**Hand-over after the visit to the university rover team**

They need a remote-controlled Mars rover with a robotic arm and gripper for a student competition: driving over a rocky yard, picking up samples, and working switches on a panel. They build one a year in a teaching workshop, and students repair it between runs with hand tools.

**Driving**
- Sand, gravel and slopes up to 20°, with the arm folded.
- One wheel at a time over rocks 100 mm high, with the other wheels still pulling.
- 0.7 m/s on the level, and turning on the spot between gates.
- One hour of driving on a charge.

**Arm**
- Payload 3 kg.
- Picks objects off the ground up to 500 mm ahead of the front wheels.
- Works switches up to 1 m above the ground.
- Grips things up to 80 mm wide, and must not drop the load or sag when power goes.

**Size and mass**
- Fits their van's load space ready to drive: 1,400 long, 1,000 wide, 1,300 mm high.
- At most 55 kg, so that two people can lift it.

**Must fit**
- Their 2.4 GHz rod antenna, 40 mm diameter and 540 mm long, upright and clear of the body.
- A forward-looking stereo camera, its face 175 × 30 mm, which they will add later. It needs a holder that tilts.

**Safety and surroundings**
- Competition rules ask for a red latching stop button on the outside. It must cut all drives, and releasing it must not restart them.
- Dry weather, 5 to 35 °C, a lot of fine dust. No driving in rain.
- The body is to show the team's orange.

**Money**
- About €7,000 for bought parts, material and outside work. Student hours are free. There is no money for tooling that serves a single rover.

Processes and suppliers are open.

# The design

### What the yard and the panel ask for

I take 46 kg for the rover and 3 kg for its load, so the wheels carry 480 N. On a 20° slope the weight pulls back with 164 N, and loose sand adds about 70 N at a rolling resistance of 0.15. Climbing therefore needs about 235 N.

A wheel mounting a 100 mm rock must lift its share of the weight, 120 N if all four share equally. With a radius of 115 mm the lever is 114 mm, so that takes 13.7 N m. For strength I let two wheels carry everything, 240 N each.

### Four wheels that stay on the ground

A rigid frame would lift a wheel off at the first rock. Six wheels on bogies climb better, but a wheel with its fork and motors is estimated at 4.7 kg. Two more would bring 46 kg to 55.4 kg, over the limit. I choose four wheels on two rockers, 900 mm apart lengthwise and 580 mm across.

The rockers must swing in opposite directions, with the body at the mean. A gear differential would put a shaft across the bay at pivot height, over the boards. A bar behind the body, with a short link to each rocker's tail, leaves the bay free. Polyurethane buffers end its swing.

The rockers are 35 × 3 mm square tube. Where the tube leaves its pivot plates, 240 N × 0.40 m on a section modulus of 3,780 mm³ gives 25 MPa.

### Turning without dragging the tyres

Skid steering would save four motors. But on the spot, 480 N at a friction of 0.7 acts 450 mm from the middle, which makes 151 N m. At half the track that needs 520 N of drive, and four wheels at their rated 9 N m give 313 N. So each wheel steers through ±90°, and turning on the spot needs 57°.

The steering axis passes through the middle of the tyre. At peak torque a wheel pushes with 18 N m / 0.115 m = 157 N. If a rock takes that at the tyre's edge, 43 mm out, the steering sees 6.7 N m. A 4.5 N m gear motor through 20:44 teeth gives 9.5 N m after losses.

The gears are printed in PETG, module 3.5 and 14 mm wide. At the 14 N m peak the tooth force is 14 / 0.077 = 182 N, or about 12 MPa at the pinion's root, against about 45 for PETG. Cut metal gears would cost more, and are needed only if the teeth fail a fatigue test. Two angular contact bearings, back to back, hold the kingpin against the push at the ground.

### A wheel built round its motor

The 42 mm gear motor sits in a turned cup inside the hub. One bearing runs on the cup and one in the fork's outer leg, so these two, and not the motor's shaft, carry the wheel. At 70 rpm the rover does 0.84 m/s. Each motor has a spring brake of 0.2 N m, which is 9.8 N m at the wheel; parking on 20° takes 4.7 N m.

A mould for four tyres makes no sense. They are turned from polyurethane tube and their ribs milled. A thin rolled hoop supports each tyre between four bars.

### An arm that folds to fit the van

With its tool vertical, picking 500 mm ahead of the wheels puts the wrist 742 mm from the shoulder. Links of 543 and 429 mm reach 902 mm with the elbow at its widest, 136°. Left stretched out, the arm would make the rover about 2.2 m long. Folded over itself, it leaves about 1.2 m.

The worst shoulder load is the arm fully out: 30 N × 1.235 m = 37 N m for the payload, and about 39.4 N m for 6.15 kg of arm, centred some 0.65 m out. A gear motor at the joint would need another large reduction and a brake. A bought linear actuator of 1,500 N costs less, and its screw holds without power. Its shortest lever, 52 mm, comes just there and gives 78 N m. The elbow needs about 38 N m with forearm and tool level, and its actuator gives over 70 N m.

Both links are pairs of 6 mm aluminium plates with the actuators between them.

### Base, wrist and gripper

The base turns on a crossed roller ring. A 16:78 gear pair gives 20.8 N m. At the 30 N m peak its pinion sees 30 / 0.078 = 385 N, about 27 MPa at the root, so it is sintered nylon, which breaks at about 48, while the large gear is PETG. Long running at the peak must show whether the pinion has to be steel.

Wrist pitch needs about 13.1 N m with the tool level. The motor gives 8 N m, so a toothed belt with 23:40 teeth raises it to about 13.5 N m. The motor's slide sets the belt tension. Roll goes through a bevel pair inside an open cube. A 30 N load that hangs 100 mm off the roll axis turns it with 3 N m, and without a brake it could swing round when power goes. So the roll motor has a spring brake like the base motor's: 0.05 N m through 369:1 holds 18 N m. The stop board and the arm's plug have no line to spare, so it shares the wrist pitch brake's. Both lift together, and the controller holds whichever axis isn't moving with its motor.

Two lead screws, geared together, move the jaws on guide rods. At a friction of 0.5, holding 30 N takes 30 N of grip; the drive gives 120 N. The 1 mm lead holds without current.

### Making one, with no tooling

- Plates, discs and panels are laser-cut. The forks are cut, bent and welded.
- The body frame is 20 × 2 mm tube in 6061, mitred and TIG welded. Sleeves inside the tubes stop bolts from crushing them.
- Wheel hubs, kingpins and the bearing housings of steering and rockers are turned.
- The gear case, the lighter brackets, the steering gears and the large base gear are filament prints. Small gears, the wrist's body and the gripper's frame are nylon powder prints. Bearings in printed seats are bonded, since a print doesn't hold a press fit.
- The side panels are 2 mm aluminium sheet, painted orange like the back one. Orange acrylic, 3 mm thick, would need no paint and save 0.34 kg, but it can crack in a knock, and its broken edges cut hands. Rubber edging covers the rims of the two holes where the cables pass.

Motors, actuators, bearings, belt, lead screws, motor drivers, converters, computer and radio are bought. The power board, the stop board and three microcontroller boards are made for this rover.

### Power, stop and cables

The battery is 24 V, 20 Ah. Four wheel motors at their rated 4.2 A, their brakes at 0.25 A each and about 1.3 A for computer, radio and contactor make 19.1 A, which drains it in 1.05 hours.

The stop button drops a contactor, which cuts drives and logic, and every brake falls. Only a separate start button restores power. The brakes are fed from ahead of the contactor, so no coasting motor can hold them open.

Each corner has one sleeved harness with a plug on the rocker and a loose loop to the fork. The arm's harness has a power plug and a signal plug.

### Building and repairing it

The frame comes first, then floor, deck, pivot posts and panels. Rockers and steering heads follow, then forks and wheels. Electronics, differential bar, radio and antenna come before the arm. The arm is stacked on its pins lying flat, then set on the turntable; wrist and gripper come last.

To take a wheel out, a student puts the rover on a stand, removes four screws from the motor cup, cuts the fork's cable tie to give the leads slack, slides the motor inboard, removes four from the outer bearing drum and lowers the wheel out.

### Check against the brief

- **Slope 20°:** torque met, 313 N against 235 N. Grip on sand is to be tested.
- **Rocks 100 mm:** to be tested. The peak of 18 N m is above the 13.7 for an equal share of the weight, but the folded arm loads the front wheels more; if one carries over 158 N, weight must move back. Each rocker swings 3.2° of its 14.4°, so the other wheels stay down. The fork's outer leg hangs 63 mm above the ground, so a taller rock beside a wheel will strike it. That stays open: the leg needs a sloped guard, or the team must say whether drivers can steer round.
- **Speed:** met, 0.84 m/s where 0.7 is asked.
- **Turning on the spot:** met, with 57° of the 90° available. Steering has no brake and can be pushed round without power.
- **One hour:** met by calculation for a mixed course. Rated wheel torque throughout gives 1.05 hours, which leaves nothing for steering or an aged battery, but level sand takes only about a quarter of that torque.
- **Payload 3 kg:** to be tested. With the arm fully out the sums come to 76.4 of 78 N m at the shoulder, 0.5 of it for the roll brake's 50 g, and 13.1 of 13.5 at the wrist, and the arm's estimated mass could be wrong by more than that. A heavier arm needs a stronger shoulder actuator and pitch motor. They also hold only with the load's centre in the grip, 333 mm from the wrist; further out, the wrist is overloaded. Across a 20° slope the base would need 27 N m, above its rating, so the arm works on flatter ground.
- **Ground reach:** met, from about 30 to 660 mm ahead of the wheels with the tool vertical.
- **Switches at 1 m:** met with the tool level, with the rover standing back so that the grip is 520 to 760 mm ahead of its wheels.
- **Grip width:** met, 100 mm for objects of 80.
- **Holding without power:** met at base, shoulder, elbow, wrist pitch, wrist roll and jaws, by self-locking screws and by brakes that hold 64 N m at the base, 63 at wrist pitch and 18 at roll, for loads of 27, 13.1 and 3.
- **Van:** met, about 1,200 × 880 × 1,135 mm, over cable loops and antenna, in a space of 1,400 × 1,000 × 1,300.
- **Mass:** estimated at 46 kg; a sum with all prints solid gives 50 kg. Both are under 55 kg. To be weighed.
- **Antenna and camera:** met, with a 40 mm clamp on the mast, above the panels, and a tilting cradle with a bay of 175.6 × 30.6 mm.
- **Stop:** met, by the red latching button on the back panel, the contactor and the separate start button.
- **Dust:** the bearings of wheels, steering, rockers and base ring are sealed, but the steering gears, the wrist's belt and bevels, the gripper's screws and the electronics bay are open and need blowing out. Dust life is to be tested; whatever clogs needs a cover, which isn't in the model yet.
- **5 to 35 °C:** not shown. PETG softens near 80 °C; the printed motor seats are to be measured under load on a hot day, and made of aluminium if they get close.
- **Orange body:** met, with side and back panels of painted aluminium sheet.
- **€7,000:** not costed; the parts list must be priced before ordering. Printed gears, bought actuators and the absence of moulds serve it.

One more tight place: at full rocker swing the rear steering pinion passes the frame by an estimated 6 mm, to be checked on the first build.

design.py (build123d, millimetres) builds the pieces and their assembly, and ends with product, the parts list, where each made piece names the folder of its shop programs. Its other words: bodies: what moves as one, the first standing still; joins: how the copies of a body hold; joints: a tree, each at 0 in the pose drawn; stops: copies that meet at the end of a range; loops: pins that close a linkage; couples: gears, screws, belts and cables; rolls: how it runs on the floor; cables: drawn only; order: each copy with the way it comes from, and how far; show: about six seconds of the product at work; along: threaded on before the wire is fixed; bends: pressed aside as the other moves; yearly: how many are made in a year; spec: the ratings, loads, sizes and flows of such a product; drives: what moves each axis; tools: tool points with their payload. Part 1 of 5:

FILE: design.py
"""Student Mars rover: four steered wheels on two rockers, and an arm of five axes with a parallel gripper."""
import math
from collections import defaultdict
from functools import partial
from itertools import pairwise

from build123d import *


X, Y, Z = Vector(1, 0, 0), Vector(0, 1, 0), Vector(0, 0, 1)  # to the rover's left, to its rear, up
CLEAR = {3: 3.4, 4: 4.5, 5: 5.5, 6: 6.6, 8: 8.4}  # clearance holes
SINK = {3: 6.8, 4: 9}  # countersinks
PITCH = {3: 0.5, 4: 0.7, 5: 0.8, 6: 1.0, 8: 1.25, 10: 1.5}
PILOT = {2.9: 2.3, 4.2: 3.3}  # pilot holes of tapping screws
EDGE, FINE_EDGE = 0.5, 0.3  # lead-in chamfers on turned pieces
TIGHT, SNUG = 0.02, 0.01  # a bearing's housing is so much under size, its shaft so much over
SLIP, BOND = 0.02, 0.3  # play of a shaft that slides out of its bearing, and of a printed seat that epoxy fills
INSERT = (4, 6)  # heat-set insert M3: hole, length
CENTRE = [(0, 0)]


def polar(r, angle):
    return (r * math.cos(math.radians(angle)), r * math.sin(math.radians(angle)))


def circle_of(count, pcd, start=0):
    return [polar(pcd / 2, start + 360 * k / count) for k in range(count)]


def corners(x, y, about=(0, 0)):
    return [(about[0] + a * x, about[1] + b * y) for a, b in ((1, 1), (-1, 1), (-1, -1), (1, -1))]


# ---------------------------------------------------------------- sizes: chassis
TRACK, WHEELBASE = 580, 900
# Turned pieces are lists of (diameter, from z, to z), outside and inside.

# Wheel; z runs outward along the axle from the middle of the tyre
TYRE_D, TREAD_D, TYRE_BORE, TYRE_W = 230, 214, 200, 86
AXLE_Z = TYRE_D / 2
RIBS, RIB_T, RIB_BOW, CROWN_W, CROWN_DROP = 20, 5, 10, 44, 3
DISC_D, DISC_T, DISC_SLOTS, DISC_SLOT_R, DISC_SLOT_W, DISC_SLOT_ARC = 200, 4, 5, 66, 20, 30
RIM_BARS, RIM_BAR, RIM_BAR_R, RIM_BAR_TAP = 4, 12, 94.5, 10
RIM_D, RIM_T, RIM_W, RIM_SEAM = 204.5, 1.5, 74, 4.6  # it stretches the tyre by 2 %
TREAD_SCREWS, TREAD_ANGLES = (-24, 24), [360 * k / RIM_BARS + 180 / RIBS for k in range(RIM_BARS)]
RIM_HOLES = circle_of(RIM_BARS, 2 * RIM_BAR_R)
HUB_HOLES = circle_of(6, 28, 30)
HUB_OUT = [(70, -47, -43), (75, -43, -34), (57, -34, 43), (16.95, 43, 50)]
HUB_IN = [(65 - TIGHT, -47, -40), (59, -40, -38), (52, -38, 28), (10.03, 28, 50)]  # 6810 seat and motor shaft
STUB_OUT, STUB_IN, STUB_SEAT, STUB_SINK = [(46, 47, 66), (40 + SNUG, 66, 78)], [(17, 47, 51)], 67, 7.6
DRUM_OUT, DRUM_IN, DRUM_HOLES = [(84, 56, 78)], [(56, 56, 66), (62.15, 66, 78)], circle_of(4, 73, 45)  # 6908 seat, with room to bond the ring in line with the axle
CUP_OUT = [(76, -92, -88), (54, -88, -47), (50 - SLIP, -47, -39), (48, -39, 24)]
CUP_IN, CUP_HOLES = [(44, -92, 20), (25.1, 20, 24)], circle_of(4, 66, 45)

# Fork; x runs outward from the steering axis
FORK_Z, FORK_W, FORK_T, FORK_BEND, FORK_OUT = 262, 104, 5, 7, 83
ROOF_D, ROOF_IN, MOTOR_TAB_D = 132, -94, 48
BLADE_WINDOW, BLADE_HOLE = (56, 162, 240), 57  # window: width, bottom, top
DRUM_PLAY = 6.4  # holes of the drum's M4 screws: it lines up on the axle before they are tightened
LEG_X, LEG_T, LEG_BEND, LEG_FLANGE, LEG_TOE_D, LEG_FLANGE_END = -88, 4, 5, 24, 80, 105
LEG_WINDOW, GUSSET, GUSSET_H, GUSSET_R = (46, 162, 246), 76, 17, 16
LEG_TABS, LEG_TAB_W, TAB_PLAY = (-33, 33), 16, 0.2  # they place the leg in slots of the roof for welding

# Steering head
PLATE_Z, PLATE_D, PLATE_T = 319, 148, 6
STEER_MODULE, RING_TEETH, PINION_TEETH, GEAR_W, GEAR_Z, RING_BORE = 3.5, 44, 20, 14, 277, 76
STEER_CENTRES = STEER_MODULE * (RING_TEETH + PINION_TEETH) / 2
RING_HOLES = [polar(65, 90 + 60 * k) for k in range(-2, 3)]  # the sixth place lies under the rocker
HEAD_OUT = [(46, -3, 0), (72, 0, 36), (114, 36, 50)]  # from the top of the fork
HEAD_IN = [(42 - TIGHT, -3, 22), (36, 22, 28), (42 - TIGHT, 28, 40), (106, 40, 50)]  # two 7004 seats, back to back
HEAD_HOLES, HEAD_TAP, SENSOR_HOLES = circle_of(4, 60, 45), 13, [(0, -29), (0, 29)]
KINGPIN_OUT = [(16, -54, -44.15), (13.7, -44.15, -41.5), (20 - SLIP, -41.5, -12), (25, -12, -10), (46, -10, 0), (12, 0, 4)]
KINGPIN_IN, KINGPIN_PITCH, KINGPIN_HOLES = [(6.1, -54, -51)], 1.5, corners(9, 14)
KINGPIN_BEARINGS = (-24, -42)
FLANGE_HUB_OUT, FLANGE_HOLES, FLANGE_SET_Z = [(32, 0, 6), (14, 6, 13)], circle_of(3, 23, 180), 3

# Gear motors: gearbox, can, brake and encoder as (diameter, length); pilot; shaft; DIN 6885 key as (width, length); thread and bolt circle of the face
WHEEL_MOTOR = dict(body=[(42, 60), (41, 70), (36, 25)], pilot=25, shaft=(10, 27), key=(3, 16), screw=4, pcd=35)
SMALL_MOTOR = dict(body=[(28, 42), (27, 34), (24, 6)], pilot=16, shaft=(6, 22), key=(2, 12), screw=3, pcd=22)
BASE_MOTOR = SMALL_MOTOR | dict(body=[(28, 58), (27, 34), (24, 6)])  # its brake sits at the gearbox's input
ROLL_MOTOR = SMALL_MOTOR | dict(body=[(28, 44), (27, 33), (24, 5)])  # with a brake in the same place
JAW_MOTOR = SMALL_MOTOR | dict(body=[(28, 28), (27, 33), (24, 5)], key=None)  # has a flat
PITCH_MOTOR = dict(body=[(32, 44), (30, 28), (28, 16), (26, 4)], pilot=18, shaft=(8, 32), key=(2, 18), screw=3, pcd=26, end_tap=(4, 10))
VENT, VENT_ANGLES = (2, 7, 1), (-14, 14, 166, 194)  # slots in a motor's can: width, length, depth
SHAFT_FLAT, KEY_PLAY, HUB_RISE = 0.5, 0.2, 9  # depth of a shaft's flat; room over a key; a flange hub above its motor's face

# Rockers and differential
TUBE, TUBE_WALL, ROCKER_L = 35, 3, 950
ROCKER_Z, PIVOT_Z = PLATE_Z + PLATE_T + TUBE / 2, 445
CHEEK_T, CHEEK_R, CHEEK_FOOT, CHEEK_BOLTS, CHEEK_STAY = 5, 38, 50, (-34, 34), -50
BARREL_OUT = [(76, -32.5, -26.5), (52, -26.5, 0)]  # from the outer end
BARREL_IN, BARREL_HOLES = [(42 - TIGHT, -32.5, -18), (36, -18, -12), (42 - TIGHT, -12, 0)], circle_of(4, 64, 45)  # two 7004 seats, back to back
BARREL_GROOVES, BARREL_GROOVE = (-13, -7), (1.5, 1)  # places; width and depth
BAR_Y, BAR_Z, BAR_T, BAR_HUB_R, BAR_END_R = 396, 468, 6, 22, 11
LINK_LOW, BALL_D, BALL_W, BALL_NECK, EYE_D, EYE_W, EYE_L = 394, 14, 22, 8.4, 20, 6, 30
LINK_Y = BAR_Y + BAR_T + BALL_W / 2
LUG_FOOT, LUG_H, LUG_T, LUG_HOLES = 40, 50, 4, (-32, -18)  # stock angle
NUT_PLATE = (28, 34, 5)  # in the rocker, under the link bracket
BAR_PIVOT_OUT = [(24, 0, 9.35), (11.95, 9.35, 18.65)]  # leaves the bar 0.3 of end play
BAR_BUSH, THRUST_WASHER = (12, 14, BAR_T), (12, 24, 1.5)  # bore, outside, length
BUMPER, BUMPER_STUD, BUMPER_Y = (20, 15), 10, BAR_Y + BAR_T / 2  # polyurethane buffers under the bar, squeezed at the ends of its swing
BUMPER_POST_H, BUMPER_TILT, BUMPER_TAP = 32, 20, 12  # their posts on the tail beams hold them square to the bar's edge

# Body
RAIL, RAIL_WALL, SIDE_X, SILL_Z = 20, 2, 219, 345
FRONT_Y, REAR_Y, MID_POST_Y, TOP_Z, TAIL_Z, REAR_RAIL_Z, POLE_TOP = -193, 375, 255, 523, 545, 502, 685
SILL_TOP, SIDE_IN, SIDE_OUT = SILL_Z + RAIL / 2, SIDE_X - RAIL / 2, SIDE_X + RAIL / 2
FRONT_HOOP = [(FRONT_Y, SILL_TOP), (FRONT_Y, 400), (-91, TOP_Z), (MID_POST_Y - RAIL / 2, TOP_Z)]
SILL_END, ARCH_Z, TAIL_BEAM_X = 322, 412, 126  # an arch in each rear corner takes the steering pinion when the rocker's tail is up
REAR_HOOP = [(MID_POST_Y + RAIL / 2, TAIL_Z), (345, TAIL_Z), (REAR_Y, 515), (REAR_Y, ARCH_Z), (MID_POST_Y + RAIL / 2, ARCH_Z)]
CROSS_YS, BEAM_X, BEAM_YS = (FRONT_Y, 0, 150, SILL_END - RAIL / 2), 105, (-455, 15)
PANEL_T, PANEL_HOLE, BACK_T, POST_W, POST_T = 2, 5.5, 2, 74, 6  # the panels' holes leave play for the welded frame
POST_BOLTS = [(y, z) for y in (-22, 22) for z in (SILL_Z, TOP_Z)]
FRONT_PANEL = [(-203, 335), (-38, 335), (-38, 533), (-96, 533), (-203, 404)]
FRONT_SCREWS, WINDOW, WINDOW_D = [(-142, 461.5), (-170, SILL_Z), (-55, SILL_Z), (-57, TOP_Z)], (-105, 402), 70
WINDOW_EDGING = (4, 1.5)  # rubber round the window, where the cables pass: lip, thickness
ARCH_TOP = ARCH_Z - RAIL / 2
PANEL_END = REAR_Y + RAIL / 2 + BACK_T  # the side panels end flush with the back panel, clear of the bar as its links pull it forward
SIDE_PANEL = [(38, 335), (SILL_END, 335), (334, ARCH_TOP), (PANEL_END, ARCH_TOP), (PANEL_END, 513), (342, 557), (240, 555), (130, 533), (38, 533)]  # its rear corner follows the arch
SIDE_SCREWS, SIDE_SPARE_HOLE = [(MID_POST_Y, 542), (MID_POST_Y, 480), (MID_POST_Y, 410), (60, TOP_Z), (60, SILL_Z), (290, SILL_Z)], (188, 480)
BACK_SCREW_ZS, BACK_ARCH_XS = (435, 490), (140, 160)
BUTTONS, BUTTON_HOLE, CONTACTS = {"Stop": (-70, 384), "Start": (70, 384)}, 22.5, (36, 30, 42)  # 22 mm panel switches
FLOOR_T, CLINCH = 2, {3: (4.2, 6.3, 1.5), 4: (5.4, 7.9, 2)}  # clinch nuts under it: shank, body, height
FLOOR_Z = SILL_TOP + FLOOR_T
CRADLE_Y, CRADLE_Z, CRADLE_L, CRADLE_H, CRADLE_D = -57, 52, 196, 34, 26  # its pivot above the top rail
CAMERA_BAY, CRADLE_BACK, CRADLE_TAB, CRADLE_HUB = (175.6, 30.6), 4, 11, 20
CRADLE_SLOT, CRADLE_SLOT_AT, CRADLE_HOLES = (30, 13, 6), (8, -5), [(-66, -7), (-66, 7)]
CRADLE_GAP = (-43, 72)  # in its lower rim
CAMERA_FORK_W, CAMERA_FORK_T, CAMERA_EAR, CAMERA_SCREWS = 36, 8, 9, (-10, 10)
ANTENNA_AT, ANTENNA_D, ANTENNA_Z, ANTENNA_L = (-46, -10), 40, 595, 540  # beside the front face of the pole
CLAMP_D, CLAMP_Z, CLAMP_H, CLAMP_EAR, CLAMP_SLIT, CLAMP_ZS = 52, 607, 68, 9, 2, (628, 662)
RADIO, RADIO_X, RADIO_Z, RADIO_FEET, RADIO_ZS = (86, 32, 150), -8, 410, 16, (430, 535)

# Electrics in the bay
BOARD, BOARD_T, BOARD_HOLES, STACK_RISE = (84, 62), 1.6, corners(38, 27), 30
STACKS = {"arm": ((0, -115), 3), "left": ((142, -95), 2), "right": ((-142, -95), 2)}  # place, drivers
POWER_BOARD, POWER_AT, POWER_HOLES, POWER_RISE = (170, 90), (0, 20), corners(80, 40), 10
INLETS, OUTLETS = [(10, 33), (-10, 33)], [(16 * k, -31) for k in range(-4, 5)]  # on the power board: M5 terminals, plus and minus; XT60 at the ends, XT30 between
DRIVER_PLUGS, ENCODER_PLUGS = [(-31, 15), (-31, 0), (-31, -15)], [(-20, -6), (-20, -19), (20, -19), (20, -6)]  # JST PH on a node board
SENSOR_PLUGS, COMMAND_PLUG, USB_PLUG = [(31, -12), (31, 0), (31, 12)], (20.5, 10), (0, 28)  # JST PH; JST XH, so that the brake lines fit no sensor's socket; USB
STOP_BOARD_AT, OFF_PLUG = (155, 0), (36, 0)
LOOP_PLUGS = {name: (12 * k - 24, 25) for k, name in enumerate(("supply", "Stop", "Start", "coil"))}  # JST XH on the stop board
BRAKE_PLUGS = {stack: [(11 * (2 * k + n) - 27.5, -25) for n in (0, 1)] for k, stack in enumerate(STACKS)}
COMMAND_INPUTS = {stack: (-36, 12 * k - 12) for k, stack in enumerate(STACKS)}  # JST PH
BATTERY, BATTERY_AT, SHOE_WALL, SHOE_LAP, SHOE_FOOT = (250, 130, 70), (0, 236), 4, 20, 18
BATTERY_PLUG, BATTERY_PLUG_AT = (37, 24, 16), (68, 53)  # SB50
SHOE_HOLES = [(SHOE_WALL + SHOE_FOOT / 2, y) for y in (-45, 45)]
UNITS = {  # case, places, distance of the two feet
    "Computer": ((80, 100, 42), [(-150, 77)], 114),
    "Converter 12 V": ((58, 44, 22), [(-48, 105)], 58),
    "Converter 5 V": ((58, 44, 22), [(22, 105)], 58),
    "Contactor": ((44, 44, 56), [(165, 105)], 58),
    "Main fuse": ((24, 50, 24), [(100, 102)], 64),
}
UNIT_FOOT = 4

# ---------------------------------------------------------------- sizes: arm
BASE_Y, DECK_T, DECK_W, DECK_FRONT, DECK_BOLT_Y, DECK_HOLE = -300, 5, 245, -460, -435, 72
DECK_Z = SILL_Z - RAIL / 2
SLEW_BORE, SLEW_RACE, SLEW_D, SLEW_H, SLEW_SEAT = 35, 66, 95, 15, 10.6  # crossed roller ring RU66
SLEW_OUTER, SLEW_UPPER, SLEW_LOWER = circle_of(8, 83, 22.5), circle_of(4, 45, 45), circle_of(4, 45)
SHIM_D, SHIM_T, TABLE_D, TABLE_T, TABLE_BORE = 62, 2, 184, 10, 28
TABLE_Z = DECK_Z + SLEW_H + SHIM_T + TABLE_T
BASE_MODULE, BASE_TEETH, BASE_PINION_TEETH, BASE_GEAR_Z, BASE_GEAR_W = 2, 78, 16, 296, 24
BASE_MOTOR_ANGLE, BASE_HUB_D, BASE_HUB_WEB, BASE_WINDOWS, BASE_WINDOW_D = -70, 60, 13, circle_of(6, 100), 30
BASE_MOTOR_AT = polar(BASE_MODULE * (BASE_TEETH + BASE_PINION_TEETH) / 2, BASE_MOTOR_ANGLE)
CASE, CASE_AT, CASE_Z, CASE_WALL, CASE_FLOOR = (172, 204), (0, -14), 250, 3, 5
CASE_R, CASE_BOSS, CASE_PILOT, CASE_HOLES = 8, 14, 18, corners(78, 94, CASE_AT)
CASE_DOWELS, DOWEL = corners(55, 94, CASE_AT)[::2], (4, 12)
DOWEL_PLAY, DOWEL_SLOT = 0.2, 2  # the dowel far from the motor stands in a slot, so much longer than wide, that points at the other
TOWER_D, BASE_MOTOR_Z, TOWER_TOP = 52, 266, 288  # in the case: it takes the motor and the pinion's lower bearing
MAGNET, SENSOR_GAP, CHIP_T, SENSOR_POST_D, SENSOR_WAY = (6, 3), 2, 1.5, 9, (-17, 0)  # of the angle sensors
BASE_SENSOR_Z = BASE_GEAR_Z - SENSOR_GAP - CHIP_T - BOARD_T

SHOULDER, UPPER_ARM, FOREARM, ELBOW_LEVER = (-323, 394), 543, 429, 58
UPPER_LEAN, FORE_LEAN, TOOL_LEAN = 7.5, 28.5, 8  # the stowed pose, from upright
ARM_T, UPPER_GAP, FORE_GAP = 6, 76, 44
UPPER_OUTLINE = [(0, 30), (300, 35), (UPPER_ARM, 27)]  # place along the link, radius
SHOULDER_ROD, ELBOW_FOOT, UPPER_STAYS, UPPER_SPARE_HOLE = 236, 310, [(140, 12), (268, 22), (431, 22)], (232, -22)
BLOCK_W, BLOCK_R, BLOCK_FOOT, BLOCK_FOOT_T, BLOCK_BOLTS, RACE_SPACER = 18, 28, 45, 9.5, (-36, 36), 2
BLOCK_X = UPPER_GAP / 2 - RACE_SPACER - BLOCK_W
ACTUATOR_FOOT, EAR_T, EAR_BEND, EAR_R, EAR_W, EAR_SKIRT = (-246, 440), 4, 5, 10, 52, 14
EAR_FOOT, EAR_HOLES = 32, [(23, -16), (23, 16)]
ROD_D, EYE_PLAY = 20, 0.2
EAR_X = ROD_D / 2 + EYE_PLAY
PIN_D, PIN_L, PIN_HEAD, PIN_THREAD = 12, 90, (18, 9), (10, 16.4)  # shoulder screw ISO 7379
ACTUATORS = {"Shoulder": dict(stroke=100, closed=205, eyes=(8, PIN_D)), "Elbow": dict(stroke=90, closed=195, eyes=(PIN_D, 8))}  # pins at foot and rod
SHOULDER_SLEEVE_D, ELBOW_SLEEVE_D = 19, 21

BELT_PITCH, BELT_W, BELT_T, BELT_LINE = 5, 15, 2, 0.57  # HTD 375-5M-15
MOTOR_PULLEY, WRIST_PULLEY, BELT_CENTRES = 23, 40, 107.9
PULLEY_X, PULLEY_W, PULLEY_FLANGE, PULLEY_RIMS = 38, 22, 3, {MOTOR_PULLEY: 48, WRIST_PULLEY: 70}
SLIDE, SLIDE_W, SLIDE_BOLTS, SLIDE_TRAVEL = (-54, 52), 44, [(-32, 9), (42, -9)], (-2, 10)  # the pitch motor's slide: out to tension the belt, in to fit it
SLIDE_TOP = FORE_GAP / 2 + 2 * ARM_T
# A fixed stub on the slide carries the small pulley's bearings under the belt, and the motor's shaft turns the pulley through a hub
PULLEY_STUB_OUT = [(PITCH_MOTOR["pilot"] - SLIP, 30.5, SLIDE_TOP), (36, SLIDE_TOP, 37.5), (19, 37.5, 43.5), (17 - SLIP, 43.5, 53.5)]
PULLEY_STUB_IN, PULLEY_STUB_RELIEF, PULLEY_CAP, PULLEY_SQUARE = [(13.5, 30.5, 53.5)], (1.5, 1), 2, 18
PULLEY_HUB_OUT = [(12.8, 40, 54), (24, 54, PULLEY_X + PULLEY_W)]
FORE_OUTLINE = [(-ELBOW_LEVER, 12), (0, 25), (FOREARM - BELT_CENTRES, 24), (FOREARM, 20)]
FORE_STAYS, ENCODER_HOLES, ENCODER = [(120, 0), (230, 0)], [(0, -16), (0, 16)], (40, 14)
WRIST_SQUARE, ROLL_SQUARE = 12, 9  # driving squares of the two shafts
WRIST_SHAFT_OUT = [(15 - SLIP, -31, 25.9), (17.5, 25.9, PULLEY_X), (15, PULLEY_X, PULLEY_X + PULLEY_W)]  # its collar stops on the near bearing
WRIST_SHAFT_IN, CROSS_HOLE, CROSS_SINK = [(6.1, -31, -28)], 6.1, 9
END_TAP = 13  # M5 in the end of a shaft

# Wrist and gripper; z runs from the pitch axis away from the fingers
LUG, LUG_TOP, LUG_BORE, LUG_COLLAR, LUG_WAY, LUG_SPARE_HOLE = (40, 52), 16, 15.3, (17.8, 0.85), 12.5, (9, 0)
CUBE, CUBE_TOP, CUBE_BOTTOM, CUBE_R, CUBE_ROOM, CUBE_HOLE = (76, 80), -34, -110, 7, (-29, 32, -97, -42), 52
APEX, BEVEL_MODULE, BEVEL_TEETH, BEVEL_FACE, BEVEL_BACK = -70, 2.5, 18, 11, 26
BEVEL_SLEEVE, BEVEL_SET = (25 - BOND, 72), 66  # diameter and end; set screw; from the apex
HEX_HUB = (14, 14)  # across flats, length; in the sleeve's end
ROLL_BOSS_D, ROLL_BOSS_END = 32, -136  # it reaches down inside the gripper's neck, and sets the two bearings 34 apart
ROLL_SHAFT_OUT = [(10, -146, -143), (33, -143, -137), (17.5, -137, ROLL_BOSS_END), (15 - SLIP, ROLL_BOSS_END, -97.2), (12, -97.2, -87)]
ROLL_SENSOR, MAGNET_POST = (16, 32), (11.5, 9)  # board in the cube's roof; foot and stem
ROLL_HOLES, BEVEL_TOP = circle_of(4, 25, 45), 17
BRACKET_X, BRACKET_T, BRACKET_W, BRACKET_ARM, BRACKET_BOSS = -82, 6, 44, 22, (44, 34, 26)
STRAP, STRAP_X, STRAP_HOLES = (53, 28, 3.5), -47.5, corners(21, 7)
NECK, NECK_BORE, NECK_TOP, YOKE_TOP, YOKE_BAR, YOKE_END = (40, 44), 35, -117, -143, 12, -259
YOKE_W, YOKE_D, YOKE_LEG, YOKE_SLEEVE = 184, 50, 9, (34, 26)
GUIDES = [(0, -171), (17.5, -249)]  # y and z of the two rods; the lower one lies behind the lower screw and ties the legs
SCREW_Z, JAW_MODULE, JAW_TEETH, JAW_LEAD = -207, 1, 36, 1
LOWER_SCREW_Z = SCREW_Z - JAW_MODULE * JAW_TEETH
GUIDE_OUT = [(6, -103, -94.75), (4.6, -94.75, -92.1), (8, -92.1, 92.1), (4.6, 92.1, 94.75), (6, 94.75, 103)]
JAW_OPEN, JAW_MOST = 34, 100  # between the pads: as drawn, and widest
JAW_BACK, JAW_T, JAW_W, JAW_TOP, JAW_KNEE, JAW_END, JAW_FACE_W, JAW_RIBS = 33, 24, 30, -159, -262, -302, 40, 9
TENON, TIP_SCREW, TIP_SPARE_HOLE = (14, 20, 22), (17, -314), (17, -328)
PAD_T, TIP_TOP, TIP_KNEE, TIP_KNEE_Z, FINGER_W, FINGER, TIP_END = 2, (36, 46), (25, 40), -333, 14, (21, 11), -368
JAW_GEAR_HUB, JAW_GEAR_W, COUPLING_OUT, COUPLING_SETS = (23, 17), 10, [(12, 0, 24)], (6, 18)
WEBCAM, WEBCAM_Z, HOLDER_T, HOLDER_SCREWS = (72, 28, 18), -203, 5, (-20, 20)
HOLDER_W, HOLDER_HEAD, HOLDER_FOOT = 64, 20, 36

BEARINGS = {"7004": (20, 42, 12), "6001": (12, 28, 8), "F6901": (12, 24, 6), "F6802": (15, 24, 5), "6802": (15, 24, 5), "6805": (25, 37, 7),
            "6803": (17, 26, 5), "686": (6, 13, 5), "624": (4, 13, 5), "6908": (40, 62, 12), "6810": (50, 65, 7)}
BEARING_FLANGES = {"F6901": (26.5, 1.5), "F6802": (26, 1.1)}
PLATE_SEAT, PIN_HOLE, PIN_FIT = BEARINGS["F6901"][1] - SNUG, PIN_D + 0.03, PIN_D + 0.1  # reamed; reamed; drilled
ELBOW_BEARING = FORE_GAP / 2 + ARM_T + BEARING_FLANGES["F6901"][1]  # its outer face, from the middle
SPACERS = {  # outside, bore, length
    "Ring spacer": (14, 4.5, PLATE_Z - GEAR_Z - GEAR_W),
    "Cheek spacer": (8, 5.3, TUBE),  # of quenched and tempered bar: the rocker hangs on them; their screws are tightened to 6 N m
    "Race spacer": (15, PIN_FIT, RACE_SPACER),
    "Elbow spacer": (15, PIN_FIT, UPPER_GAP / 2 - ELBOW_BEARING),
    "Long eye spacer": (15, PIN_FIT, UPPER_GAP / 2 - EAR_X),
    "Short eye spacer": (12, 8.2, FORE_GAP / 2 - EAR_X),
    "Upper arm stay": (10, 6, UPPER_GAP),
    "Bare stay": (10, 6, UPPER_GAP),
    "Stay end": (10, 6, 20),
    "Forearm stay": (10, 6, FORE_GAP),
    # Between and behind inner rings, so that a nut clamps through metal and not through the balls
    "Kingpin spacer": (25, 20.5, KINGPIN_BEARINGS[0] - KINGPIN_BEARINGS[1] - BEARINGS["7004"][2]),  # ground to its housing's shoulder less 0.01: the preload
    "Kingpin washer": (25, 16.5, 2),
    "Shoulder core": (15, PIN_FIT, UPPER_GAP - 2 * RACE_SPACER - 2 * BEARINGS["6001"][2]),
    "Elbow core": (15, PIN_FIT, 2 * (ELBOW_BEARING - BEARINGS["F6901"][2])),
    "Roll spacer": (18, 15.5, CUBE_ROOM[2] - ROLL_BOSS_END - 2 * BEARINGS["6802"][2]),
}
CRUSH = {4: (8, 5.3), 5: (8, 5.3), 6: (10, 6.4), 8: (12, 8.4)}  # outside and bore of the sleeves that keep bolts from crushing a tube


# ---------------------------------------------------------------- sketches and features
UP = (Align.CENTER, Align.CENTER, Align.MIN)
DOWN = (Align.CENTER, Align.CENTER, Align.MAX)


def level(z):
    return Plane.XY.offset(z)


def facing(origin, z, x=None):
    """A plane that looks along z; its x is the first axis square to that, unless given."""
    z = Vector(z)
    return Plane(origin, x_dir=x if x is not None else (Y if abs(z.X) > 0.9 else (X - z * z.X).normalized()), z_dir=z)


def holes(plane, points, d, depth):
    with Locations(plane), Locations(*points):
        Cylinder(d / 2, depth, align=DOWN, mode=Mode.SUBTRACT)


def tapped(plane, points, d, depth):
    """Blind threads, with the core drilled three pitches deeper."""
    holes(plane, points, d, depth)
    holes(plane, points, d - PITCH[d], depth + 3 * PITCH[d])


def seats(plane, points, d, depth, edge=EDGE):
    """Bores with a lead-in."""
    holes(plane, points, d, depth)
    with Locations(plane), Locations(*points):
        Cone(d / 2 - edge, d / 2 + edge, 2 * edge, align=DOWN, mode=Mode.SUBTRACT)


def sunk(plane, points, d):
    """Holes for countersunk screws, ISO 10642."""
    with Locations(plane), Locations(*points):
        CounterSinkHole(CLEAR[d] / 2, SINK[d] / 2, counter_sink_angle=90)


def grooves(d, places, width, depth):
    """Round the z axis, in the diameter d."""
    for z in places:
        revolve(outline(corners(depth, width / 2, (d / 2, z + width / 2)), plane=Plane.XZ), Axis.Z, mode=Mode.SUBTRACT)


def slot(a, b, width, depth):
    """Cuts a slot up from z = 0, between two centres that lie in line along x."""
    with BuildSketch() as sketch, Locations(((a[0] + b[0]) / 2, a[1])):
        SlotCenterToCenter(abs(b[0] - a[0]), width)
    extrude(sketch.sketch, depth, mode=Mode.SUBTRACT)


def set_screw_seat(plane, depth):
    """A heat-set insert's hole, and the set screw's way on to the shaft."""
    holes(plane.offset(1), CENTRE, INSERT[0], INSERT[1] + 1)
    holes(plane, CENTRE, 3.2, depth)


def block(x0, x1, y0, y1, z0, z1, mode=Mode.ADD):
    with Locations((x0, y0, z0)):
        Box(x1 - x0, y1 - y0, z1 - z0, align=Align.MIN, mode=mode)


def post(plane, d, height, points=CENTRE):
    with Locations(plane), Locations(*points):
        Cylinder(d / 2, height, align=UP)


def outline(points, radius=0, plane=Plane.XY):
    with BuildSketch(plane) as sketch:
        with BuildLine():
            Polyline(*points, close=True)
        make_face()
        if radius:
            fillet(sketch.vertices(), radius)
    return sketch.sketch


def rounded(w, h, radius, at=(0, 0), plane=Plane.XY):
    with BuildSketch(plane) as sketch, Locations(at):
        RectangleRounded(w, h, radius)
    return sketch.sketch


def wrapped(circles, plane=Plane.XY):
    """The outline of a band laid anticlockwise round circles (x, y, radius)."""
    normals = [math.atan2(b[1] - a[1], b[0] - a[0]) - math.acos((a[2] - b[2]) / math.dist(a[:2], b[:2])) for a, b in pairwise(circles + circles[:1])]
    on = lambda c, t: (c[0] + c[2] * math.cos(t), c[1] + c[2] * math.sin(t))
    with BuildSketch(plane) as sketch:
        with BuildLine():
            for k, c in enumerate(circles):
                before, after = normals[k - 1], normals[k]
                if c[2]:
                    ThreePointArc(on(c, before), on(c, before + (after - before) % math.tau / 2), on(c, after))
                Line(on(c, after), on(circles[(k + 1) % len(circles)], after))
        make_face()
    return sketch.sketch


def lever(stations):
    return wrapped([(x, 0, r) for x, r in stations + stations[-2:0:-1]])


def contour(steps, sign, edge=EDGE):
    """(radius, z) along the outside (sign 1) or inside (-1) of a turned piece, with every edge that stands out chamfered."""
    points = []
    for k, (d, z0, z1) in enumerate(steps):
        for z, way, other in ((z0, 1, k - 1), (z1, -1, k + 1)):
            step = sign * (d - steps[other][0]) / 2 if 0 <= other < len(steps) else 2 * edge
            c = min(edge, step, (z1 - z0) / 3)
            corner = [(d / 2 - sign * c, z), (d / 2, z + way * c)] if c > 0 else [(d / 2, z)]
            points += [p for p in corner[::way] if not points or math.dist(p, points[-1]) > 1e-6]
    return points


def turned(outside, inside=(), edge=EDGE):
    """Half the section of a turned piece."""
    bottom, top = outside[0][1], outside[-1][2]
    bore = contour(inside, -1, edge)
    if not inside:
        bore = [(0, bottom), (0, top)]
    elif inside[-1][2] < top:
        bore = bore[:-2] + [(inside[-1][0] / 2, inside[-1][2]), (0, inside[-1][2]), (0, top)]
    return outline(contour(outside, 1, edge) + bore[::-1], plane=Plane.XZ)


def flank(module, teeth, backlash, addendum=1.0):
    """(radius, half angle) up the involute flank of a 20 degree tooth."""
    pitch, pressure = module * teeth / 2, math.radians(20)
    base, tip, root = pitch * math.cos(pressure), pitch + addendum * module, pitch - 1.25 * module
    involute = lambda a: math.tan(a) - a
    half = (math.pi * module - backlash) / 4 / pitch + involute(pressure)
    start = max(base, root)
    radii = [start + (tip - start) * (k / 4) ** 1.4 for k in range(5)]
    return root, [(r, math.degrees(half - involute(math.acos(min(base / r, 1))))) for r in radii]


def spur(module, teeth, backlash, turn=0, plane=Plane.XY):
    """A spur gear with one tooth at the angle turn."""
    root, side = flank(module, teeth, backlash)
    step, foot = 360 / teeth, side[0][1]
    with BuildSketch(plane) as sketch:
        with BuildLine():
            for a in (turn + k * step for k in range(teeth)):
                for way in (-1, 1):
                    Spline(*[polar(r, a + way * h) for r, h in side])
                    if side[0][0] > root:
                        Line(polar(root, a + way * foot), polar(side[0][0], a + way * foot))
                ThreePointArc(*[polar(side[-1][0], a + way * side[-1][1]) for way in (-1, 0, 1)])
                ThreePointArc(polar(root, a + foot), polar(root, a + step / 2), polar(root, a + step - foot))
        make_face()
    return sketch.sketch


def hexagon(across, height, plane=Plane.XY, mode=Mode.ADD, turn=0):
    with BuildSketch(plane) as sketch:
        RegularPolygon(across / 2, 6, major_radius=False, rotation=turn)
    extrude(sketch.sketch, height, mode=mode)


def key_top(motor):
    """From the axis; the key lies toward +x."""
    return motor["shaft"][0] / 2 + 0.4 * motor["key"][0]


def keyway(motor, z0, z1):
    half = motor["key"][0] / 2
    block(0, key_top(motor) + KEY_PLAY, -half, half, z0, z1, mode=Mode.SUBTRACT)


def face_holes(motor, at=(0, 0)):
    return [(at[0] + x, at[1] + y) for x, y in circle_of(4, motor["pcd"], 45)]


def motor_seat(plane, motor, depth, at=(0, 0)):
    """Pilot and screw holes for a gear motor's face."""
    holes(plane, [at], motor["pilot"] + 0.2, depth)
    holes(plane, face_holes(motor, at), CLEAR[motor["screw"]], depth)


def hub_seat(top):
    """Pilot and screw holes for a flange hub."""
    holes(level(top), CENTRE, FLANGE_HUB_OUT[1][0] + 0.2, top)
    holes(level(top), FLANGE_HOLES, CLEAR[3], top)


def square_end(across, z0, z1):
    """Cuts a shaft's end to its driving square."""
    with BuildSketch(level(z0)) as sketch:
        Rectangle(3 * across, 3 * across)
        Rectangle(across, across, mode=Mode.SUBTRACT)
    extrude(sketch.sketch, z1 - z0, mode=Mode.SUBTRACT)


# ---------------------------------------------------------------- wheel
TYRE_SIDE = [(TYRE_D / 2 - CROWN_DROP, -TYRE_W / 2), (TYRE_D / 2, -CROWN_W / 2), (TYRE_D / 2, CROWN_W / 2), (TYRE_D / 2 - CROWN_DROP, TYRE_W / 2)]


def tread_holes(d):
    for angle in TREAD_ANGLES:
        out = Vector(polar(1, angle))
        holes(facing(out * d / 2, out, Z), [(z, 0) for z in TREAD_SCREWS], CLEAR[4], RIM_BAR)


def make_tyre():
    half, tread, tip = TYRE_W / 2, TREAD_D / 2, TYRE_D / 2
    with BuildPart() as rib:
        with BuildSketch(Plane.YZ.offset(tread - 3)):
            with BuildLine():
                for side in (-RIB_T / 2, RIB_T / 2):
                    ThreePointArc((side + RIB_BOW / 2, -half), (side - RIB_BOW / 2, 0), (side + RIB_BOW / 2, half))
                for end in (-half, half):
                    Line(((RIB_BOW - RIB_T) / 2, end), ((RIB_BOW + RIB_T) / 2, end))
            make_face()
        extrude(amount=tip - tread + 4, dir=X)
        revolve(outline([(tread - 1, -half), *TYRE_SIDE, (tread - 1, half)], plane=Plane.XZ), Axis.Z, mode=Mode.INTERSECT)
    with BuildPart() as part:
        Cylinder(tread, TYRE_W)
        Hole(TYRE_BORE / 2)
        with PolarLocations(0, RIBS):
            add(rib.part)
        tread_holes(TREAD_D)
    return part.part


def make_rim():
    """A hoop that carries the soft tyre between the four bars. It is sprung into the tyre, and its ends lie on one bar, against that bar's screws."""
    with BuildPart() as part:
        Cylinder(RIM_D / 2, RIM_W)
        Hole(RIM_D / 2 - RIM_T)
        with PolarLocations(RIM_D / 2, 1, TREAD_ANGLES[0]):
            Box(4 * RIM_T, RIM_SEAM, RIM_W, mode=Mode.SUBTRACT)
        tread_holes(RIM_D)
    return part.part


def wheel_disc(bore, bolts):
    with BuildPart() as part:
        with BuildSketch():
            Circle(DISC_D / 2)
            Circle(bore / 2, mode=Mode.SUBTRACT)
            with BuildLine(mode=Mode.PRIVATE) as slot:
                CenterArc((0, 0), DISC_SLOT_R, 0, DISC_SLOT_ARC)
            with PolarLocations(0, DISC_SLOTS):
                SlotArc(slot.edges()[0], DISC_SLOT_W, mode=Mode.SUBTRACT)
        extrude(amount=DISC_T)
        holes(level(DISC_T), RIM_HOLES + bolts, CLEAR[4], DISC_T)
    return part.part


def make_outer_disc():
    return wheel_disc(STUB_IN[0][0] + 0.2, HUB_HOLES)


def make_inner_disc():
    return wheel_disc(HUB_OUT[0][0] + 0.2, [])


def make_rim_bar():
    with BuildPart() as part:
        Box(RIM_BAR, RIM_BAR, TYRE_W)
        for way in (Z, -Z):
            tapped(facing(way * TYRE_W / 2, way), CENTRE, 4, RIM_BAR_TAP)
        holes(facing(X * RIM_BAR / 2, X, Z), [(z, 0) for z in TREAD_SCREWS], 4, RIM_BAR)
    return part.part


def make_wheel_hub():
    with BuildPart() as part:
        revolve(turned(HUB_OUT, HUB_IN), Axis.Z)
        keyway(WHEEL_MOTOR, *HUB_IN[-1][1:])
        holes(level(TYRE_W / 2), HUB_HOLES, 4, TYRE_W / 2 - HUB_IN[-1][1])
    return part.part


def make_axle_stub():
    bottom, top = STUB_OUT[0][1], STUB_OUT[-1][2]
    with BuildPart() as part:
        revolve(turned(STUB_OUT, STUB_IN), Axis.Z)
        holes(level(top), HUB_HOLES, CLEAR[4], top - bottom)
        holes(level(top), HUB_HOLES, STUB_SINK, top - STUB_SEAT)
    return part.part


def make_bearing_drum():
    _, bottom, top = DRUM_OUT[0]
    with BuildPart() as part:
        revolve(turned(DRUM_OUT, DRUM_IN), Axis.Z)
        holes(level(top), DRUM_HOLES, 4, top - bottom)
    return part.part


def make_motor_cup():
    with BuildPart() as part:
        revolve(turned(CUP_OUT, CUP_IN), Axis.Z)
        for (_, bottom, top), points in ((CUP_OUT[0], CUP_HOLES), (CUP_IN[-1], face_holes(WHEEL_MOTOR))):
            holes(level(top), points, CLEAR[4], top - bottom)
    return part.part


# ---------------------------------------------------------------- fork and steering
ROOF_END = FORK_OUT - FORK_T - FORK_BEND  # where the bend begins
BLADE_TOP = FORK_Z - FORK_BEND - AXLE_Z  # where it ends, above the axle
LEG_FLAT = FORK_W / 2 - LEG_T - LEG_BEND  # half the flat of the inner leg


def window(size):
    width, bottom, top = size
    with Locations((0, (bottom + top) / 2 - AXLE_Z)):
        SlotOverall(top - bottom, width, rotation=90, mode=Mode.SUBTRACT)


def fork_roof():
    with BuildSketch() as sketch:
        with Locations((ROOF_IN, 0)):
            Rectangle(ROOF_END - ROOF_IN, FORK_W, align=(Align.MIN, Align.CENTER))
        fillet(sketch.vertices().group_by(Axis.X)[0], 5)
        Circle(ROOF_D / 2)
        with Locations((-STEER_CENTRES, 0)):
            Circle(MOTOR_TAB_D / 2)
            Rectangle(STEER_CENTRES, MOTOR_TAB_D, align=(Align.MIN, Align.CENTER))
            Circle(SMALL_MOTOR["pilot"] / 2 + 0.1, mode=Mode.SUBTRACT)
        Circle(HEAD_OUT[0][0] / 2 + 0.1, mode=Mode.SUBTRACT)
        with Locations(*HEAD_HOLES):
            Circle(CLEAR[5] / 2, mode=Mode.SUBTRACT)
        with Locations(*[(LEG_X + LEG_T / 2, y) for y in LEG_TABS]):
            Rectangle(LEG_T + TAB_PLAY, LEG_TAB_W + TAB_PLAY, mode=Mode.SUBTRACT)
    return sketch.sketch


def fork_blade():
    """The outer leg, about the axle, y up."""
    with BuildSketch() as sketch:
        Circle(FORK_W / 2)
        Rectangle(FORK_W, BLADE_TOP, align=(Align.CENTER, Align.MIN))
        Circle(BLADE_HOLE / 2, mode=Mode.SUBTRACT)
        window(BLADE_WINDOW)
    return sketch.sketch


def quarter(centre, radius, thickness, angle, plane):
    """The section of a right-angled bend that starts at angle."""
    with BuildSketch(plane) as sketch, Locations(centre):
        Circle(radius + thickness)
        Circle(radius, mode=Mode.SUBTRACT)
        Rectangle(2 * (radius + thickness), 2 * (radius + thickness), rotation=angle, align=Align.MIN, mode=Mode.INTERSECT)
    return sketch.sketch


BLADE_FACE = Plane((FORK_OUT, 0, AXLE_Z - FORK_Z), x_dir=Y, z_dir=X)


def make_fork_top():
    with BuildPart() as part:
        extrude(fork_roof(), FORK_T)
        extrude(quarter((ROOF_END, -FORK_BEND), FORK_BEND, FORK_T, 0, Plane.XZ), FORK_W / 2, both=True)
        extrude(BLADE_FACE * fork_blade(), FORK_T, dir=-X)
        holes(BLADE_FACE, DRUM_HOLES, DRUM_PLAY, FORK_T)
        holes(level(FORK_T), face_holes(SMALL_MOTOR, (-STEER_CENTRES, 0)), CLEAR[3], FORK_T)
        holes(level(FORK_T), SENSOR_HOLES, 3, FORK_T)
    return part.part


def leg_web():
    """The inner leg's web, about the axle, y up."""
    with BuildSketch() as sketch:
        with Locations((0, LEG_FLANGE_END - AXLE_Z)):
            Rectangle(2 * LEG_FLAT, FORK_Z - LEG_FLANGE_END, align=(Align.CENTER, Align.MIN))
            Circle(LEG_TOE_D / 2)
        with Locations(*[(x, FORK_Z - AXLE_Z) for x in LEG_TABS]):
            Rectangle(LEG_TAB_W, FORK_T, align=(Align.CENTER, Align.MIN))
        Circle(CUP_OUT[1][0] / 2 + 0.15, mode=Mode.SUBTRACT)
        window(LEG_WINDOW)
    return sketch.sketch


def leg_flange():
    """A flange with its gusset: x from the end of the bend, y up from the axle."""
    top, bottom, bent = FORK_Z - AXLE_Z, LEG_FLANGE_END - AXLE_Z, LEG_T + LEG_BEND
    edge, reach = LEG_FLANGE - bent, GUSSET - bent
    with BuildSketch() as sketch:
        Polygon((0, bottom), (edge, bottom), (edge, top - GUSSET_H), (reach, top - GUSSET_H), (reach, top), (0, top), align=None)
        for corner, radius in (((edge, top - GUSSET_H), GUSSET_R), ((reach, top - GUSSET_H), 8), ((edge, bottom), 6)):
            fillet(sketch.vertices().sort_by_distance((*corner, 0))[0], radius)
    return sketch.sketch


def make_fork_leg():
    with BuildPart() as part:
        extrude(leg_web(), LEG_T)
        for side, angle in ((1, -90), (-1, 180)):
            bend = quarter((side * LEG_FLAT, LEG_T + LEG_BEND), LEG_BEND, LEG_T, angle, Plane.XZ.offset(AXLE_Z - FORK_Z))
            extrude(bend, FORK_Z - LEG_FLANGE_END, dir=-Y)
            extrude(Plane((side * FORK_W / 2, 0, LEG_T + LEG_BEND), x_dir=Z, z_dir=-X) * leg_flange(), LEG_T, dir=-X * side)
        holes(level(LEG_T), CUP_HOLES, 4, LEG_T)
    return part.part


def make_steering_housing():
    with BuildPart() as part:
        revolve(turned(HEAD_OUT, HEAD_IN), Axis.Z)
        tapped(facing((0, 0, 0), -Z), HEAD_HOLES, 5, HEAD_TAP)
    return part.part


def make_kingpin():
    with BuildPart() as part:
        revolve(turned(KINGPIN_OUT, KINGPIN_IN), Axis.Z)
        holes(level(0), KINGPIN_HOLES, 5, -KINGPIN_OUT[-2][1])
    return part.part


def kingpin_seat(top):
    holes(level(top), CENTRE, KINGPIN_OUT[-1][0] + 0.2, top)
    holes(level(top), KINGPIN_HOLES, CLEAR[5], top)


def make_steering_plate():
    with BuildPart() as part:
        Cylinder(PLATE_D / 2, PLATE_T, align=UP)
        kingpin_seat(PLATE_T)
        holes(level(PLATE_T), RING_HOLES, CLEAR[4], PLATE_T)
    return part.part


def make_ring_gear():
    with BuildPart() as part:
        extrude(spur(STEER_MODULE, RING_TEETH, 0.5), GEAR_W, dir=Z)
        Hole(RING_BORE / 2)
        holes(level(GEAR_W), RING_HOLES, CLEAR[4], GEAR_W)
    return part.part


def make_steering_pinion():
    with BuildPart() as part:
        extrude(spur(STEER_MODULE, PINION_TEETH, 0.5), GEAR_W, dir=Z)
        hub_seat(GEAR_W)
    return part.part


FLANGE_HUB_IN = [(SMALL_MOTOR["shaft"][0] + 0.02, 0, FLANGE_HUB_OUT[-1][2])]


def make_pinion_hub():
    d, _, t = FLANGE_HUB_OUT[0]
    with BuildPart() as part:
        revolve(turned(FLANGE_HUB_OUT, FLANGE_HUB_IN), Axis.Z)
        keyway(SMALL_MOTOR, 0, FLANGE_HUB_OUT[-1][2])
        holes(level(t), FLANGE_HOLES, 3, t)
        holes(facing((d / 2, 0, FLANGE_SET_Z), X), CENTRE, 3, d / 2)
    return part.part


def make_spacer(name):
    d, bore, length = SPACERS[name]
    with BuildPart() as part:
        Cylinder(d / 2, length, align=UP)
        Hole(bore / 2)
    return part.part


# ---------------------------------------------------------------- tubes
def tube(length, size=RAIL, wall=RAIL_WALL, mitres=(0, 0), pilots=(), bolts=(), top=()):
    """A square tube along x. Its holes are (x, across, the way their face looks, size): pilots go through both walls, top holes through one,
    and a bolt's hole is opened out in that face for its crush sleeve."""
    entry = lambda x, across, way: Vector(x, across * abs(way.Z), across * abs(way.Y)) + way * size / 2
    drilled = [(entry(*at), at[2], d, size) for *at, d in pilots] + [(entry(*at), at[2], d, wall) for *at, d in top]
    sleeves = []
    for *at, d in bolts:
        drilled += [(entry(*at), at[2], CLEAR[d], size), (entry(*at), at[2], CRUSH[d][0] + 0.1, wall)]
        sleeves.append((name := f"Crush sleeve {CRUSH[d][0]}x{size - wall}", entry(*at), at[2]))
        SPACERS[name] = (*CRUSH[d], size - wall)
    return dict(length=length, size=size, wall=wall, mitres=mitres, holes=drilled, sleeves=sleeves)


def heading(a, b):
    return math.degrees(math.atan2(b[1] - a[1], b[0] - a[0]))


def side_member(line, k, pilots=()):
    """Leg k of a line in the side frame, mitred to its neighbours, with the panel and post holes that fall on it."""
    a, b = line[k], line[k + 1]
    before = math.remainder(heading(a, b) - heading(line[k - 1], a), 360) if k else 0
    after = math.remainder(heading(b, line[k + 2]) - heading(a, b), 360) if k + 2 < len(line) else 0
    found = lambda points, d: [(math.dist(a, p), 0, -Z, d) for p in points if math.dist(a, p) + math.dist(p, b) - math.dist(a, b) < 0.01]
    return tube(math.dist(a, b), mitres=(before / 2, -after / 2), pilots=found(FRONT_SCREWS + SIDE_SCREWS, PILOT[4.2]) + list(pilots), bolts=found(POST_BOLTS, 5))


SIDE_LINES = {
    "Side sill": ([(FRONT_Y - RAIL / 2, SILL_Z), (SILL_END, SILL_Z)], 0),
    "Middle post": ([(MID_POST_Y, SILL_TOP), (MID_POST_Y, TAIL_Z + RAIL / 2)], 0),
    "Front post": (FRONT_HOOP, 0), "Front slope": (FRONT_HOOP, 1), "Top rail": (FRONT_HOOP, 2),
    "Arch rail": (REAR_HOOP, 3), "Rear post": (REAR_HOOP, 2), "Tail slope": (REAR_HOOP, 1), "Tail rail": (REAR_HOOP, 0),
}
ROCKER_SCREWS = [(ROCKER_L / 2 + end * WHEELBASE / 2 + y, x, Z, 5) for end in (-1, 1) for x, y in KINGPIN_HOLES]
LUG_Y = LINK_Y + BALL_W / 2 + LUG_T
TUBES = {name: side_member(*line) for name, line in SIDE_LINES.items()} | {
    "Top rail": side_member(FRONT_HOOP, 2, [(CRADLE_Y + y - FRONT_HOOP[2][0], 0, Y, PILOT[4.2]) for y in CAMERA_SCREWS]),
    "Rear post": side_member(REAR_HOOP, 2, [(REAR_HOOP[2][1] - z, 0, Y, PILOT[4.2]) for z in BACK_SCREW_ZS]),
    "Cross member": tube(2 * SIDE_IN, bolts=[(SIDE_IN + side * BEAM_X, 0, -Z, 6) for side in (-1, 1)]),
    "Tail beam": tube(BUMPER_Y + BUMPER[0] / 2 + 2 - SILL_END, bolts=[(BUMPER_Y - SILL_END, 0, -Z, 6)]),
    "Tail member": tube(2 * TAIL_BEAM_X - RAIL),
    "Rear rail": tube(SIDE_IN - RAIL / 2),
    "Mast pole": tube(POLE_TOP - SILL_TOP, bolts=[(BAR_Z - SILL_TOP, 0, -Z, 8)] + [(z - SILL_TOP, 0, -Z, 4) for z in RADIO_ZS + CLAMP_ZS]),
    "Arm beam": tube(BEAM_YS[1] - BEAM_YS[0], TUBE, TUBE_WALL, bolts=[(y - BEAM_YS[0], 0, -Z, 6) for y in (DECK_BOLT_Y, *CROSS_YS[:2])]),
    "Rocker tube": tube(ROCKER_L, TUBE, TUBE_WALL, bolts=ROCKER_SCREWS + [(ROCKER_L / 2 + y, 0, Y, 6) for y in CHEEK_BOLTS],
                        top=[(ROCKER_L / 2 + LUG_Y + y, 0, Z, CLEAR[5]) for y in LUG_HOLES]),
}


def make_tube(name):
    t = TUBES[name]
    half, length = t["size"] / 2, t["length"]
    start, end = (half * math.tan(math.radians(m)) for m in t["mitres"])
    with BuildPart() as part:
        extrude(outline([(-start, -half), (length - end, -half), (length + end, half), (start, half)]), half, both=True)
        block(-half, length + half, t["wall"] - half, half - t["wall"], t["wall"] - half, half - t["wall"], mode=Mode.SUBTRACT)
        for at, way, d, depth in t["holes"]:
            holes(facing(at, way), CENTRE, d, depth)
    return part.part


# ---------------------------------------------------------------- rockers and differential
def make_rocker_cheek():
    low, high = (ROCKER_Z - PIVOT_Z + way * TUBE / 2 for way in (-1, 1))
    with BuildPart() as part:
        extrude(wrapped([(0, 0, CHEEK_R), (4 - CHEEK_FOOT, high, 4), (4 - CHEEK_FOOT, low + 4, 4), (CHEEK_FOOT - 4, low + 4, 4), (CHEEK_FOOT - 4, high, 4)]), CHEEK_T, dir=Z)
        kingpin_seat(CHEEK_T)
        holes(level(CHEEK_T), [(0, CHEEK_STAY)], CLEAR[5], CHEEK_T)
        holes(level(CHEEK_T), [(y, ROCKER_Z - PIVOT_Z) for y in CHEEK_BOLTS], CLEAR[6], CHEEK_T)
    return part.part


def make_pivot_barrel():
    _, bottom, top = BARREL_OUT[0]
    with BuildPart() as part:
        revolve(turned(BARREL_OUT, BARREL_IN), Axis.Z)
        holes(level(top), BARREL_HOLES, CLEAR[5], top - bottom)
        grooves(BARREL_OUT[1][0], BARREL_GROOVES, *BARREL_GROOVE)
    return part.part

def make_pivot_post():
    with BuildPart() as part:
        extrude(rounded(POST_W, TOP_Z - SILL_Z + RAIL, 3, (0, (TOP_Z + SILL_Z) / 2 - PIVOT_Z)), POST_T)
        Hole(BARREL_OUT[1][0] / 2 + 0.1)
        holes(level(POST_T), BARREL_HOLES, 5, POST_T)
        holes(level(POST_T), [(y, z - PIVOT_Z) for y, z in POST_BOLTS], CLEAR[5], POST_T)
    return part.part


def make_differential_bar():
    with BuildPart() as part:
        extrude(lever([(-TRACK / 2, BAR_END_R), (0, BAR_HUB_R), (TRACK / 2, BAR_END_R)]), BAR_T, dir=Z)
        seats(level(BAR_T), CENTRE, BAR_BUSH[1] - TIGHT, BAR_T)
        holes(level(BAR_T), [(-TRACK / 2, 0), (TRACK / 2, 0)], 6.2, BAR_T)
    return part.part


BUMPER_SEAT = facing(Z * BUMPER_POST_H, Z.rotate(Axis.Y, BUMPER_TILT))


def make_bumper_post():
    half = RAIL / 2
    drop = half * math.tan(math.radians(BUMPER_TILT))
    with BuildPart() as part:
        extrude(outline([(-half, 0), (half, 0), (half, BUMPER_POST_H - drop), (-half, BUMPER_POST_H + drop)], plane=Plane.XZ), half, both=True)
        for face in (facing(Z * 0, -Z), BUMPER_SEAT):
            tapped(face, CENTRE, 6, BUMPER_TAP)
    return part.part


BAR_PIVOT_IN = [(8.2, 0, BAR_PIVOT_OUT[-1][2])]


def make_bar_pivot():
    with BuildPart() as part:
        revolve(turned(BAR_PIVOT_OUT, BAR_PIVOT_IN, FINE_EDGE), Axis.Z)
    return part.part


LUG_EYE = LINK_LOW - ROCKER_Z - TUBE / 2


def make_link_bracket():
    with BuildPart() as part:
        block(-TUBE / 2, TUBE / 2, 0, LUG_FOOT, 0, LUG_T)
        block(-TUBE / 2, TUBE / 2, 0, LUG_T, 0, LUG_H)
        holes(level(LUG_T), [(0, -y) for y in LUG_HOLES], CLEAR[5], LUG_T)
        holes(facing((0, LUG_T, LUG_EYE), Y), CENTRE, 6.2, LUG_T)
    return part.part


NUT_PLATE_AT = sum(LUG_HOLES) / 2
NUT_PLATE_HOLES = [(0, y - NUT_PLATE_AT) for y in LUG_HOLES]


def make_nut_plate():
    with BuildPart() as part:
        extrude(rounded(*NUT_PLATE[:2], 3), NUT_PLATE[2])
        holes(level(NUT_PLATE[2]), NUT_PLATE_HOLES, 5, NUT_PLATE[2])
    return part.part


# ---------------------------------------------------------------- body
def make_front_panel():
    with BuildPart() as part:
        extrude(outline(FRONT_PANEL, 3), PANEL_T, dir=Z)
        holes(level(PANEL_T), [WINDOW], WINDOW_D, PANEL_T)
        holes(level(PANEL_T), FRONT_SCREWS, PANEL_HOLE, PANEL_T)
    return part.part


def make_side_panel():
    with BuildPart() as part:
        extrude(outline(SIDE_PANEL, 6), PANEL_T, dir=Z)
        holes(level(PANEL_T), SIDE_SCREWS + [SIDE_SPARE_HOLE], PANEL_HOLE, PANEL_T)
    return part.part


BACK_SCREWS = [(side * SIDE_X, z) for side in (-1, 1) for z in BACK_SCREW_ZS]
